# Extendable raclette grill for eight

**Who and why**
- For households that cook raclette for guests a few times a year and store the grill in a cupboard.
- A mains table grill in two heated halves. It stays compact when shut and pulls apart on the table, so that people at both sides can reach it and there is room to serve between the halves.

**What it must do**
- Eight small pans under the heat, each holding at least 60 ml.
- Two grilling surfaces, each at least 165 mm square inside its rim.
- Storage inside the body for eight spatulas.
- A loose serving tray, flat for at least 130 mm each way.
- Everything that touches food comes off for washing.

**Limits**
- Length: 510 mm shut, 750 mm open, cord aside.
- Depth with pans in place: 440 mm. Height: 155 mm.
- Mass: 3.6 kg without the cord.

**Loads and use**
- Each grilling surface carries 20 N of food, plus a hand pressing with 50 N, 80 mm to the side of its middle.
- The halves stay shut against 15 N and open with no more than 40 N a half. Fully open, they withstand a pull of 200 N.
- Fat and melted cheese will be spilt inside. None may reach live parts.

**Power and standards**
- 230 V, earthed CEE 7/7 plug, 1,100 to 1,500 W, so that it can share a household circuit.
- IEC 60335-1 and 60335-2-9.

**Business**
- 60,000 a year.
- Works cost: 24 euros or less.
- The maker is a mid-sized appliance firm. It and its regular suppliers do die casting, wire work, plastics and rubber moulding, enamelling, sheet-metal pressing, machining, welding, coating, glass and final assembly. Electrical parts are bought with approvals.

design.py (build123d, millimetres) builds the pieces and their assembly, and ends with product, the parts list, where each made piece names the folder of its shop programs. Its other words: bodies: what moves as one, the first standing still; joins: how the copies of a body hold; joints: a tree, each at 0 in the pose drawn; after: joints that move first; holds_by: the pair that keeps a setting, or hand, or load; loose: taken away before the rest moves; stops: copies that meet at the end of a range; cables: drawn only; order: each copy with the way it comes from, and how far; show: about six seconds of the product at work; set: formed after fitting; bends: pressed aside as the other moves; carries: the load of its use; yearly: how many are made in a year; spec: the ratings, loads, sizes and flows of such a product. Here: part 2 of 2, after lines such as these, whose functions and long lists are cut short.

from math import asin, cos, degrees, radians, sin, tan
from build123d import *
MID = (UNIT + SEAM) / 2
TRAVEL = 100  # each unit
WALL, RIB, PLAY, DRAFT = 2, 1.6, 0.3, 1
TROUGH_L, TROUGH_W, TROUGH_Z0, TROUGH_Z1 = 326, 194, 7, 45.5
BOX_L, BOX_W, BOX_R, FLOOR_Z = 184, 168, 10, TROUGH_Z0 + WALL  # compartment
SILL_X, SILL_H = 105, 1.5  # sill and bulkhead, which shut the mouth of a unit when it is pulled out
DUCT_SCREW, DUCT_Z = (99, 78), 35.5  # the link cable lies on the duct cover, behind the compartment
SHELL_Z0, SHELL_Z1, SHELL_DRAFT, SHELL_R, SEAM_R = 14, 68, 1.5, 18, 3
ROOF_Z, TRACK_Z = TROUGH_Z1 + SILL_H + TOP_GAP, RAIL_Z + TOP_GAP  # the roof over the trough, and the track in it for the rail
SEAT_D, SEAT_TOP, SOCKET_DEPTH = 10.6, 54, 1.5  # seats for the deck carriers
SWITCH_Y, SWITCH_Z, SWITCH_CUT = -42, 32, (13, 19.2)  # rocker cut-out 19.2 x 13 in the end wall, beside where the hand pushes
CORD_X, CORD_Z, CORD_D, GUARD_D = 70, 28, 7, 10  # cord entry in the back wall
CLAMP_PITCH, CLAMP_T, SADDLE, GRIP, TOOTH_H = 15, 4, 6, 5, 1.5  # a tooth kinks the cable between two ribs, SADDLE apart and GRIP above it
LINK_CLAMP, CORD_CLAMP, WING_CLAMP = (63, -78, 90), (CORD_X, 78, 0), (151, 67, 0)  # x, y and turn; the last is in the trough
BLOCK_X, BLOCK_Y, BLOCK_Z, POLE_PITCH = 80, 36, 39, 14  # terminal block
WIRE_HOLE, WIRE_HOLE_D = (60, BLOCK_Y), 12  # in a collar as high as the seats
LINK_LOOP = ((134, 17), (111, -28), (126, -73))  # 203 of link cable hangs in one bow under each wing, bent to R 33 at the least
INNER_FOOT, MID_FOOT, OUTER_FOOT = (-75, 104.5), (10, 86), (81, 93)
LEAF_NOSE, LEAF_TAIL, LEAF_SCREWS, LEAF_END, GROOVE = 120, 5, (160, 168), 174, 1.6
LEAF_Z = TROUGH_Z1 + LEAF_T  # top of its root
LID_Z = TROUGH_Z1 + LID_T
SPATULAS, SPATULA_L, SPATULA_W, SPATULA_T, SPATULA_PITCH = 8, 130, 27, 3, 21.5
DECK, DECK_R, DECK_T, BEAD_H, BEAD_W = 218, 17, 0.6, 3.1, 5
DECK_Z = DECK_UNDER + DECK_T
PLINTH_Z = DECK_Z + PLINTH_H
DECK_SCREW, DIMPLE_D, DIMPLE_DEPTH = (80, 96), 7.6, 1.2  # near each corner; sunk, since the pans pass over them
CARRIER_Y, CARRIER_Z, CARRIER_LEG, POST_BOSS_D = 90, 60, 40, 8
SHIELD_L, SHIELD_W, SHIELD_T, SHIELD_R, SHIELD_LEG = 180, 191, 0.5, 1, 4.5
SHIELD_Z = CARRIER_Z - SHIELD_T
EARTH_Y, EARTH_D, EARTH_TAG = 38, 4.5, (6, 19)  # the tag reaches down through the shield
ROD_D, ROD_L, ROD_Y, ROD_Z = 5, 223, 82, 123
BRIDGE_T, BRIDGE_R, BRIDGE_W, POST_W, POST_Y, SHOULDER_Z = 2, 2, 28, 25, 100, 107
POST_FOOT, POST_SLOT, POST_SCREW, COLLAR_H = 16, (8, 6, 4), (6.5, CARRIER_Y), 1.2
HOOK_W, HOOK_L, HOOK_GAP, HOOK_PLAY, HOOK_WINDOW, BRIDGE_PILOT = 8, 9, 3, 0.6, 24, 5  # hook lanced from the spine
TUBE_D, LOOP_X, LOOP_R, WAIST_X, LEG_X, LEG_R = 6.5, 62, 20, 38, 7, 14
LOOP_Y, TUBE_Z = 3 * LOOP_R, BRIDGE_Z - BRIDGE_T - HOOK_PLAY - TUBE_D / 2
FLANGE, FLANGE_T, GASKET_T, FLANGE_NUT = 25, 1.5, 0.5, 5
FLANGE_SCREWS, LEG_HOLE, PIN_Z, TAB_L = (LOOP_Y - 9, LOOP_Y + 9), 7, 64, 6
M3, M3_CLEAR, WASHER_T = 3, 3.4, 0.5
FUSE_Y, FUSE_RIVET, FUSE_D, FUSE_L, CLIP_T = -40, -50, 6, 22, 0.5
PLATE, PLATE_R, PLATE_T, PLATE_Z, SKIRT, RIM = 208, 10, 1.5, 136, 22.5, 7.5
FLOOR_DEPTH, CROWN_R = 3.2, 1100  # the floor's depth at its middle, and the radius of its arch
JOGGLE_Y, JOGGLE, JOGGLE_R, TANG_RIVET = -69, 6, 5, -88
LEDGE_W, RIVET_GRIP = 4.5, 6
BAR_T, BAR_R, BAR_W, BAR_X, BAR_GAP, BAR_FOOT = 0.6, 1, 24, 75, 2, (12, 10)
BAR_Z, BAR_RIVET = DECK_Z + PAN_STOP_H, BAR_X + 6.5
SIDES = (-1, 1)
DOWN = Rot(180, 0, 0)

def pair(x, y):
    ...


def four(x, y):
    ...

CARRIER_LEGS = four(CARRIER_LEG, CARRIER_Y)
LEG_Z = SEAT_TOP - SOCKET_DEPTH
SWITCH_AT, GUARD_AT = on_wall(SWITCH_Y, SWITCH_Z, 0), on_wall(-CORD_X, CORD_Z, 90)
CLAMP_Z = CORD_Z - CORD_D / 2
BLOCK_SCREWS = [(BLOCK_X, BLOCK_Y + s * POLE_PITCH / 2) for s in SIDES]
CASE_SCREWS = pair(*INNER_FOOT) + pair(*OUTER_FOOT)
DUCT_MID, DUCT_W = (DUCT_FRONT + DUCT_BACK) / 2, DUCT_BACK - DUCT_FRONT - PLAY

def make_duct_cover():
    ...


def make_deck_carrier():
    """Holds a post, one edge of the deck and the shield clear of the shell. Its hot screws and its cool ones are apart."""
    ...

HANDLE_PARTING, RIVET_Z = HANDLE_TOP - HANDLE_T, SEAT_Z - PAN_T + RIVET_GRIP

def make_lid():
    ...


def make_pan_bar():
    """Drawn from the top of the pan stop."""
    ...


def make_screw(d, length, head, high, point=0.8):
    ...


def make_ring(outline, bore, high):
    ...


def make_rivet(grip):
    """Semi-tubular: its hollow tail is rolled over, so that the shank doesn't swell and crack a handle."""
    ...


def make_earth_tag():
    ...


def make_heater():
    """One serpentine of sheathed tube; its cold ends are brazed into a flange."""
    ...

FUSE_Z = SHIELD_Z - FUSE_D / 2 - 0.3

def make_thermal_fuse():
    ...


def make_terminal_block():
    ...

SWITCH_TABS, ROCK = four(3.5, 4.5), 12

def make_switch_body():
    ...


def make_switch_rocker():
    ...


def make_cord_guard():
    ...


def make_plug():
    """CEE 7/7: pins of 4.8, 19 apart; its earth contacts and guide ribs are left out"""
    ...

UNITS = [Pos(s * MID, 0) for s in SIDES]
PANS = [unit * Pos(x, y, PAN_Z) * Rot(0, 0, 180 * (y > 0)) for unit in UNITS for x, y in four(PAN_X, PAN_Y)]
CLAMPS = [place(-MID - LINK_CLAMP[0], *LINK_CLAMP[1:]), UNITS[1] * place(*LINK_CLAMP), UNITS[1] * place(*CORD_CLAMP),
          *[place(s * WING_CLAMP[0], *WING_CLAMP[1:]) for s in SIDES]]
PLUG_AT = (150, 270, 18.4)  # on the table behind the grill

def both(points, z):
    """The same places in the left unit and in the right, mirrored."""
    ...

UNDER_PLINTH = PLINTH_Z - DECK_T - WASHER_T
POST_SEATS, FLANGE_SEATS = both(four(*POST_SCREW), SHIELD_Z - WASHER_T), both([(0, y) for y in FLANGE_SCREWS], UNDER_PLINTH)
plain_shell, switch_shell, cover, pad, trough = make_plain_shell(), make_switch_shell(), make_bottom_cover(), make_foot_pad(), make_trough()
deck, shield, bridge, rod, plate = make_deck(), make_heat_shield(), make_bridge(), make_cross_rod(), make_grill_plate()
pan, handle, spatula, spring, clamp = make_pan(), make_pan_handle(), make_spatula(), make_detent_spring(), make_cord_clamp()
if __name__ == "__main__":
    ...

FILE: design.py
    carrier, heater, fuse, block, tag = make_deck_carrier(), make_heater(), make_thermal_fuse(), make_terminal_block(), make_earth_tag()
    medium, long = (make_screw(2.9, length, 5.5, 2.4) for length in (9.5, 13))
    post_screw, flange_screw, earth_screw = make_screw(M3, 14, 5.6, 2.4, 0.12), make_screw(M3, 5, 5.6, 2.4, 0.12), make_screw(4, 6, 8, 3.1, 0.12)

    deck_screw, fuse_rivet, handle_rivet = make_screw(2.9, 8, 5, 1), make_rivet(SHIELD_T + CLIP_T), make_rivet(RIVET_GRIP)
    bar, bar_rivet = make_pan_bar(), make_rivet(BAR_T + DECK_T)
    wave, toothed = make_ring(Circle(3.5), 3.2, WASHER_T), make_ring(Circle(4), 4.3, WASHER_T)  # drawn flat and without teeth
    nut = make_ring(RegularPolygon(3.5, 6, major_radius=False), 4, 3.2)
    assembly = Compound(children=[
        Pos() * trough,  # Trough-1
        Pos() * make_duct_cover(),  # Duct cover-1
        *[Pos(s * DUCT_SCREW[0], DUCT_SCREW[1], DUCT_Z - WALL) * DOWN * medium for s in SIDES],  # Duct screw
        *[Rot(0, 0, 90 - 90 * s) * spring for s in SIDES],  # Detent spring
        *[Pos(s * x, 0, LEAF_Z) * medium for s in SIDES for x in LEAF_SCREWS],  # Spring screw
        *[Pos((i - (SPATULAS - 1) / 2) * SPATULA_PITCH, 0, FLOOR_Z) * Rot(0, 0, 180 * i) * spatula for i in range(SPATULAS)],  # Spatula
        Pos(0, 0, LID_Z) * make_lid(),  # Lid-1
        UNITS[0] * plain_shell,  # Plain shell-1
        UNITS[1] * switch_shell,  # Switch shell-1
        *[Pos(s * MID, 0) * Rot(0, 0, 90 - 90 * s) * cover for s in SIDES],  # Bottom cover
        *[at * DOWN * long for at in both(CASE_SCREWS, SHELL_Z0)],  # Cover screw
        *[at * pad for at in both(pair(*OUTER_FOOT), 0)],  # Foot pad
        *[unit * Pos(0, 0, SHIELD_Z) * shield for unit in UNITS],  # Heat shield
        *[unit * Rot(0, 0, turn) * carrier for unit in UNITS for turn in (180, 0)],  # Deck carrier
        *[at * DOWN * medium for at in both(CARRIER_LEGS, LEG_Z - WALL)],  # Carrier screw
        *[unit * Pos(0, 0, DECK_Z) * deck for unit in UNITS],  # Deck
        *[at * deck_screw for at in both(four(*DECK_SCREW), DECK_Z - DIMPLE_DEPTH)],  # Deck screw
        *[unit * Pos(0, 0, BAR_Z) * bar for unit in UNITS],  # Pan bar
        *[at * bar_rivet for at in both([(-BAR_RIVET, 0), (BAR_RIVET, 0)], BAR_Z + BAR_T)],  # Bar rivet
        *[unit * bridge for unit in UNITS],  # Bridge
        *[unit * Rot(0, 0, turn) * Pos(0, ROD_Y, ROD_Z) * rod for unit in UNITS for turn in (180, 0)],  # Cross rod
        *[at * wave for at in POST_SEATS],  # Post washer
        *[at * DOWN * post_screw for at in POST_SEATS],  # Post screw
        *[unit * heater for unit in UNITS],  # Heater
        *[unit * fuse for unit in UNITS],  # Thermal fuse
        *[at * fuse_rivet for at in both([(0, FUSE_RIVET)], CARRIER_Z)],  # Fuse rivet
        *[at * wave for at in FLANGE_SEATS],  # Flange washer
        *[at * DOWN * flange_screw for at in FLANGE_SEATS],  # Flange screw
        *[at * earth_screw for at in both([(0, EARTH_Y)], PLINTH_Z)],  # Earth screw
        *[at * toothed for at in both([(0, EARTH_Y)], UNDER_PLINTH)],  # Earth washer
        *[at * tag for at in both([(0, EARTH_Y)], UNDER_PLINTH - 0.8)],  # Earth lug
        *[at * nut for at in both([(0, EARTH_Y)], UNDER_PLINTH - 4)],  # Earth nut
        *[at * DOWN * block for at in both([(BLOCK_X, BLOCK_Y)], BLOCK_Z)],  # Terminal block
        *[at * DOWN * medium for at in both(BLOCK_SCREWS, BLOCK_Z - 2.5)],  # Block screw
        *[at * Pos(0, 0, CLAMP_Z) * DOWN * clamp for at in CLAMPS],  # Cord clamp
        *[at * Pos(s * CLAMP_PITCH / 2, 0, CLAMP_Z - CLAMP_T) * DOWN * long for at in CLAMPS for s in SIDES],  # Clamp screw
        UNITS[1] * SWITCH_AT * make_switch_body(),  # Switch-1
        UNITS[1] * SWITCH_AT * Rot(-ROCK, 0, 0) * make_switch_rocker(),  # Switch rocker-1
        UNITS[1] * GUARD_AT * make_cord_guard(),  # Cord guard-1
        Pos(PLUG_AT) * make_plug(),  # Mains plug-1
        *[unit * plate for unit in UNITS],  # Grill plate
        *[at * pan for at in PANS],  # Pan
        *[at * handle for at in PANS],  # Pan handle
        *[at * Pos(0, TANG_RIVET, RIVET_Z) * handle_rivet for at in PANS],  # Handle rivet
    ])


def copies(name, first, count=1):
    return [f"{name}-{first + i}" for i in range(count)]


def of_unit(i, **counts):
    return [copy for name, n in counts.items() for copy in copies(name.replace("_", " "), i * n + 1, n)]


def put(names, way=(0, 0, 1), travel=70):
    return {"put": names, "from": list(way), "travel": travel}


def cable(d, finish, points):
    """A cable through (body, point)s, heading at each from the one before to the one after."""
    spots = [Vector(p) for _, p in points]
    ways = [((p - a).normalized() if p != a else Vector()) + ((b - p).normalized() if p != b else Vector())
            for a, p, b in zip([spots[0], *spots], spots, [*spots[1:], spots[-1]])]
    return {"d": d, "finish": finish, "through": [[body, list(p), list(w.normalized())] for (body, _), p, w in zip(points, spots, ways)]}


HALVES, SHELLS, UP, BELOW = ("left", "right"), ("Plain shell-1", "Switch shell-1"), (0, 0, 1), (0, 0, -1)
LIVE, NEUTRAL, EARTH = "brown", "blue", "green"  # the earth core is green and yellow
PAN_RISE = 15  # the hand lifts a pan over the deck's bead and draws it out; here that is one straight rising move
PAN_WAYS = [(0, cos(radians(PAN_RISE)) * (1 if at.position.Y > 0 else -1), sin(radians(PAN_RISE))) for at in PANS]


def in_unit(i, *points):
    return [(HALVES[i], (SIDES[i] * (MID + x), y, z)) for x, y, z in points]

def wiring():
    """Cord, switch, block, fuse, heater and back; the link cable feeds the left block, so the heaters lie in parallel."""
    z, (hx, hy), (lx, ly, _), (wx, wy, _) = BLOCK_Z - 7, WIRE_HOLE, LINK_CLAMP, WING_CLAMP
    poles = {LIVE: BLOCK_Y - POLE_PITCH, NEUTRAL: BLOCK_Y, EARTH: BLOCK_Y + POLE_PITCH}
    run, tip = SHIELD_Z - 2.5, PIN_Z - TAB_L + 0.5  # all wires in the well stay under the shield, in glass sleeving
    link_end, cord_end, lead = (lx + 9, ly, CORD_Z), (CORD_X, CORD_CLAMP[1] - 9, CORD_Z), FUSE_L / 2 + 3.5

    def feed(core):
        return (BLOCK_X + 13, poles[core], z), (BLOCK_X + 5.5, poles[core], z)

    def rise(core):
        y = hy + (poles[core] - BLOCK_Y) / 4
        return (BLOCK_X - 5.5, poles[core], z), (BLOCK_X - 13, poles[core], z), (hx, y, ROOF_Z - 5), (hx - 1, y, SEAT_TOP - 1), (hx - 9, y, run)

    def tab(x, y):
        return [tuple((SWITCH_AT * Pos(x, y, z)).position) for z in (-23, -18.5)]

    def wing(s):
        duct = DUCT_Z + CORD_D / 2 + PLAY
        points = [*[(x, y, CORD_Z) for x, y in (*LINK_LOOP[::-1], (wx, wy - 8), (wx, wy + 5))], (wx - 18, DUCT_MID - 1, CORD_Z + 5), (SILL_X + 6, DUCT_MID, duct), (BOX_L / 2, DUCT_MID, duct)]
        return [("trough", (s * x, y, z)) for x, y, z in points]

    held = [link_end, (lx, ly, CORD_Z), (lx - 12, ly, CORD_Z)]
    # The link cable runs under the hot wells: it is H05SS-F 3G0.75, with cores and sheath of silicone for 180 C
    cables = [cable(CORD_D, "black silicone rubber", in_unit(0, *held) + wing(-1) + wing(1)[::-1] + in_unit(1, *held[::-1])),
              # The cord is 1.5 m long and its plug lies free; here it is short and the plug stays with the trough
              cable(CORD_D, "black rubber", [("trough", PLUG_AT), ("trough", (PLUG_AT[0], PLUG_AT[1] - 20, 15)), ("trough", (170, 200, 4))] +
                    in_unit(1, (CORD_X, 156, CORD_Z - 3), *[(GUARD_AT * Pos(0, 0, z)).position for z in (26, 20, 0, -12)], (CORD_X, cord_end[1] + 9, CORD_Z), cord_end))]
    # Behind each clamp the earth core has a spare loop, so that it is the last to go taut
    wires = [(1, EARTH, [cord_end, (64, 62, 25), (72, 57, 19), (90, 66, 21), (100, 59, 29), *feed(EARTH)])]
    for core, x in (LIVE, 3.5), (NEUTRAL, -3.5):
        wires += [(1, core, [cord_end, (84, 62 + x / 2, 33), (102 - x / 2, 54, 38), (101 - x / 2, 4, 36), (84, SWITCH_Y + 14 + x, 36), *tab(x, 4.5)]),
                  (1, core, [*tab(x, -4.5)[::-1], (84, SWITCH_Y + 14 + x, 27), (97 - x / 2, poles[core] - 14, 27), *feed(core)])]
    for i in 0, 1:
        spare = {EARTH: [(68, -36, 20), (70, -4, 20)]}
        wires += [(i, core, [link_end, (lx + 16, ly + 10, 24), *spare.get(core, [(78 + k * 2.5, -20, 20)]), (95, poles[core] - 7, 23), *feed(core)])
                  for k, core in enumerate(poles)]
        wires += [(i, LIVE, [*rise(LIVE), (36, 16, run), (28, FUSE_Y + 12, run), (lead + 5, FUSE_Y, FUSE_Z), (lead, FUSE_Y, FUSE_Z)]),
                  (i, LIVE, [(-lead, FUSE_Y, FUSE_Z), (-lead - 5, FUSE_Y, FUSE_Z), (-26, FUSE_Y + 16, run), (-22, 20, run), (-LEG_X - 8, LOOP_Y - 8, run - 1), (-LEG_X, LOOP_Y, tip)]),
                  (i, NEUTRAL, [*rise(NEUTRAL), (LEG_X + 8, LOOP_Y - 8, run - 1), (LEG_X, LOOP_Y, tip)]),
                  (i, EARTH, [*rise(EARTH), (24, EARTH_Y - 4, run - 2), (0, EARTH_Y - EARTH_TAG[0], UNDER_PLINTH - EARTH_TAG[1] + 0.5)])]
    return cables + [cable(2.2, core + " silicone rubber", in_unit(i, *points)) for i, core, points in wires]


def unit_steps(i):
    """The hot top is screwed together and wired on the bench; its three tails go through the open wire hole before it is lowered into its seats."""
    side, s = HALVES[i], SIDES[i]

    def on(way=UP, **counts):
        return [put(of_unit(i, **{name: n}), way) for name, n in counts.items()]

    def group(name, steps, way=UP):
        return [{"group": f"{side} {name}", "steps": steps}, put([f"@{side} {name}"], way)]

    deck = on(Deck=1, Pan_bar=1, Bar_rivet=2, Earth_screw=1) + on(BELOW, Earth_washer=1, Earth_lug=1, Earth_nut=1, Deck_carrier=2) + on(Deck_screw=4)
    shield = on(Heat_shield=1) + on(BELOW, Thermal_fuse=1) + on(Fuse_rivet=1)
    top = [*on(Bridge=1, Cross_rod=2), {"put": of_unit(i, Heater=1), "path": [[0, HOOK_L - 1.5, 0], [0, 0, -80]]}, *group("deck", deck, BELOW),
           *on(BELOW, Flange_washer=2, Flange_screw=2), *group("shield", shield, BELOW), *on(BELOW, Post_washer=4, Post_screw=4)]
    steps = [put([SHELLS[i]]), *group("top", top), *on(BELOW, Carrier_screw=4, Terminal_block=1, Block_screw=2)]
    if s > 0:
        steps += [put(["Switch-1", "Switch rocker-1"], SWITCH_AT.z_axis.direction, 30), put(["Cord guard-1"], GUARD_AT.z_axis.direction, 30)]
    return group("unit", steps)


def made(folder, material, finish, **more):
    return {"folder": folder, "material": material, "finish": finish, **more}


def tapped(x, y, z0, z1):
    return {"male": False, "d": M3, "pitch": 0.5, "from": [x, y, z0], "to": [x, y, z1]}


BLACK, STEEL = "#1b1b1d plastic", "stainless steel"
ROCKER = "two-pole rocker switch 250 V 10 A with neon lamp"
OPEN = {"left slide": TRAVEL, "right slide": TRAVEL}
product = {
    "name": "Extendable raclette grill",
    "yearly": 60000,
    "pieces": {
        "Trough": made("trough", "PP-GF30", BLACK),
        "Duct cover": made("duct_cover", "PP-GF30", BLACK),
        "Detent spring": made("detent_spring", "stainless spring steel 301", STEEL, flexible=True),
        "Spatula": made("spatula", "PA6-GF30", BLACK),
        "Lid": made("lid", "aluminium 5052-H32", "#262628 paint"),  # the coat is PTFE
        # The shells are phenolic, which doesn't soften where both heaters shine into the seam; it is the heat-resistant, mineral-filled grade
        "Plain shell": made("plain_shell", "bakelite", BLACK),
        "Switch shell": made("switch_shell", "bakelite", BLACK),
        "Bottom cover": made("bottom_cover", "PBT-GF30 V0", BLACK),

        "Foot pad": made("foot_pad", "silicone", "#d8d8d4 rubber"),
        "Heat shield": made("heat_shield", "aluminium 3003-H14", "aluminium"),
        "Deck carrier": made("deck_carrier", "PPS-GF40", BLACK),
        "Deck": made("deck", "aluminium 5052-H32", "aluminium"),
        "Pan bar": made("pan_bar", "stainless steel 304", STEEL),
        "Bridge": made("bridge", "stainless steel 304", STEEL, threads=[tapped(x, y, DECK_Z, DECK_Z + BRIDGE_T + COLLAR_H) for x, y in four(*POST_SCREW)]),
        "Cross rod": made("cross_rod", "stainless steel 304", STEEL),  # the wire is cold drawn, and so harder than the plain grade
        "Cord clamp": made("cord_clamp", "PA6-GF30 V0", BLACK),
        "Grill plate": made("grill_plate", "aluminium 5052-H32", "#262628 paint"),  # the coat is PTFE, and baking it softens the sheet
        "Pan": made("pan", "aluminium 5052-H32", "#111113 paint"),  # the coat is PTFE
        "Pan handle": made("pan_handle", "bakelite", BLACK),
        **{name + " screw": {"bought": "TAPPING 2.9x9.5"} for name in ("Duct", "Spring", "Carrier", "Block")},
        **{name + " screw": {"bought": "TAPPING 2.9x13"} for name in ("Cover", "Clamp")},
        **{name: {"bought": size, "material": STEEL, "finish": STEEL} for name, size in (
            ("Post screw", "ISO7045 M3x14"), ("Post washer", "DIN137 M3"), ("Flange screw", "ISO7045 M3x5"), ("Flange washer", "DIN137 M3"),
            ("Earth screw", "ISO7045 M4x6"), ("Earth nut", "ISO4032 M4"))},
        "Deck screw": {"bought": "low-head thread-forming screw 2.9 x 8, head 5 x 1", "material": STEEL, "finish": STEEL, "grams": 0.4,
                       "threads": [{"male": True, "d": 2.9, "pitch": -1.1, "from": [0, 0, 0], "to": [0, 0, -8]}]},
        **{name + " rivet": {"bought": f"semi-tubular rivet DIN 6791 3 x {length}", "material": "aluminium", "finish": "aluminium", "set": True}
           for name, length in (("Handle", 8), ("Fuse", 3), ("Bar", 3))},
        "Earth washer": {"bought": "toothed lock washer 4.3", "material": "stainless steel", "finish": STEEL, "grams": 0.2},
        "Earth lug": {"bought": "angled earth tag M4 with 4.8 blade", "material": "steel", "finish": "nickel", "grams": 0.9},
        "Heater": {"bought": "tubular heating element 230 V 650 W with flange and gasket", "material": "stainless steel", "grams": 115,
                   "finish": "blackened steel",  # the sheath is oxidised stainless steel
                   "threads": [tapped(0, y, PLINTH_Z, PLINTH_Z + FLANGE_NUT) for y in FLANGE_SCREWS]},
        "Thermal fuse": {"bought": "thermal fuse 216 C 250 V 10 A, sleeved, with leads, in a clip", "material": "steel", "finish": "white plastic", "grams": 3},
        "Terminal block": {"bought": "terminal block 3-way, 14 mm pitch, 250 V 16 A", "material": "PA6", "finish": "white plastic", "grams": 12},
        "Switch": {"bought": ROCKER, "material": "PA6", "finish": BLACK, "grams": 5},
        "Switch rocker": {"bought": ROCKER, "material": "PC", "finish": "#c0281e plastic", "grams": 1},
        "Cord guard": {"bought": "cord guard grommet for 7 mm cord, 10 mm hole", "material": "rubber", "finish": "black rubber", "grams": 2},
        "Mains plug": {"bought": "earthed mains plug CEE 7/7 250 V 16 A", "material": "PVC", "finish": BLACK, "grams": 40},
    },
    "bodies": {
        "trough": ["Trough-1"],
        **{side: [SHELLS[i], *of_unit(i, Bottom_cover=1, Cover_screw=4, Foot_pad=2, Heat_shield=1, Deck_carrier=2, Carrier_screw=4, Deck=1, Deck_screw=4,
                                      Pan_bar=1, Bar_rivet=2, Bridge=1, Cross_rod=2, Post_washer=4, Post_screw=4, Heater=1, Thermal_fuse=1, Fuse_rivet=1, Flange_washer=2, Flange_screw=2,
                                      Earth_screw=1, Earth_washer=1, Earth_lug=1, Earth_nut=1, Terminal_block=1, Block_screw=2, Cord_clamp=1, Clamp_screw=2)]
           + i * ["Cord clamp-3", "Clamp screw-5", "Clamp screw-6", "Switch-1", "Cord guard-1"] for i, side in enumerate(HALVES)},
        "rocker": ["Switch rocker-1"],
        "lid": ["Lid-1"],
        **{f"{side} plate": of_unit(i, Grill_plate=1) for i, side in enumerate(HALVES)},
        **{f"pan {i + 1}": of_unit(i, Pan=1, Pan_handle=1, Handle_rivet=1) for i in range(8)},
    },
    "joins": [
        *[[f"Cross rod-{i + 1}", f"Bridge-{i // 2 + 1}", "weld"] for i in range(4)],  # resistance welds
        *[[f"Foot pad-{i + 1}", f"Bottom cover-{i // 2 + 1}", "press"] for i in range(4)],
        *[[spatula, "Trough-1", "rests"] for spatula in copies("Spatula", 1, SPATULAS)],
        *[[f"Handle rivet-{i + 1}", f"Pan-{i + 1}", "stake"] for i in range(8)],
        *[[f"Fuse rivet-{i + 1}", f"Thermal fuse-{i + 1}", "stake"] for i in (0, 1)],
        *[[f"Bar rivet-{i + 1}", f"Deck-{i // 2 + 1}", "stake"] for i in range(4)],
        ["Switch-1", "Switch shell-1", "snap"], ["Cord guard-1", "Switch shell-1", "snap"],
    ],
    "joints": [
        *[{"name": f"{side} slide", "type": "slide", "on": "trough", "moves": side, "at": [s * MID, 0, TROUGH_Z0], "axis": [s, 0, 0], "range": [0, TRAVEL],
           "holds_by": [f"Detent spring-{i + 1}", SHELLS[i]]} for i, (side, s) in enumerate(zip(HALVES, SIDES))],
        {"name": "switch", "type": "hinge", "on": "right", "moves": "rocker", "at": list((UNITS[1] * SWITCH_AT).position), "axis": list(SWITCH_AT.x_axis.direction),
         "range": [0, 2 * ROCK], "holds_by": ["Switch rocker-1", "Switch-1"]},
        {"name": "lid lift", "type": "slide", "on": "trough", "moves": "lid", "at": [0, 0, LID_Z], "axis": UP, "range": [0, 100], "after": OPEN, "loose": True},
        *[{"name": f"{side} plate lift", "type": "slide", "on": side, "moves": f"{side} plate", "at": [s * MID, 0, ROD_Z], "axis": UP, "range": [0, 60], "loose": True}
          for side, s in zip(HALVES, SIDES)],
        *[{"name": f"pan {i + 1} draw", "type": "slide", "on": HALVES[i // 4], "moves": f"pan {i + 1}", "at": list(at.position), "axis": PAN_WAYS[i], "range": [0, 115], "loose": True}
          for i, at in enumerate(PANS)],
    ],
    "stops": [{"joint": f"{side} slide", "at": at, "between": ["Trough-1", other]}
              for i, side in enumerate(HALVES) for at, other in ((0, f"Bottom cover-{i + 1}"), (TRAVEL, SHELLS[i]))],
    "bends": [[f"Detent spring-{i + 1}", SHELLS[i]] for i in (0, 1)],
    "cables": wiring(),
    "order": [
        # The link cable is laid in before the duct cover, and each unit is wired as it is built
        put(["Trough-1"]), put(["Duct cover-1"], BELOW), put(copies("Duct screw", 1, 2), BELOW),
        put(copies("Detent spring", 1, 2)), put(copies("Spring screw", 1, 4)), put(copies("Spatula", 1, SPATULAS)),
        put(["Lid-1"]),
        *unit_steps(0), *unit_steps(1),  # from here to the pads the grill lies upside down
        put(["Mains plug-1"]), put(copies("Cord clamp", 1, 5), BELOW), put(copies("Clamp screw", 1, 10), BELOW),
        put(copies("Bottom cover", 1, 2), BELOW), put(copies("Cover screw", 1, 8), BELOW), put(copies("Foot pad", 1, 4), BELOW),
        *[step for i in range(8) for step in (
            {"group": f"pan {i + 1}", "steps": [put(of_unit(i, Pan=1)), put(of_unit(i, Pan_handle=1)), put(of_unit(i, Handle_rivet=1))]},
            put([f"@pan {i + 1}"], PAN_WAYS[i], 115))],
        put(copies("Grill plate", 1, 2)),
    ],
    "show": [
        {"move": OPEN, "seconds": 1.5}, {"move": {"lid lift": 100}, "seconds": 0.8}, {"move": {"lid lift": 0}, "seconds": 0.7},
        {"move": {"switch": 2 * ROCK}, "seconds": 0.3}, {"light": True, "seconds": 0.7},
        {"move": {"pan 1 draw": 100, "pan 7 draw": 100}, "seconds": 1}, {"move": {"pan 1 draw": 0, "pan 7 draw": 0}, "seconds": 1},
    ],
    "carries": [{"on": [plate], "newtons": 20} for plate in copies("Grill plate", 1, 2)],
    "spec": {"volts": 230, "watts": 1300, "hot": {"Heater-1": 680, "Heater-2": 680}, "grams": 3600, "size": [458, None, 140],
             "loads": [{"on": "Grill plate-2", "newtons": 50, "way": BELOW, "at": [MID + 80, 0, PLATE_Z - FLOOR_DEPTH]},
                       {"on": "Bridge-1", "newtons": 50, "way": [0, 1, 0], "at": [-MID, -POST_Y, SHOULDER_Z]},
                       {"on": "Cross rod-1", "newtons": 35, "way": BELOW, "at": [-MID - PLATE / 2, -ROD_Y, ROD_Z]},
                       {"joint": "left slide", "newtons": 200}]},
}
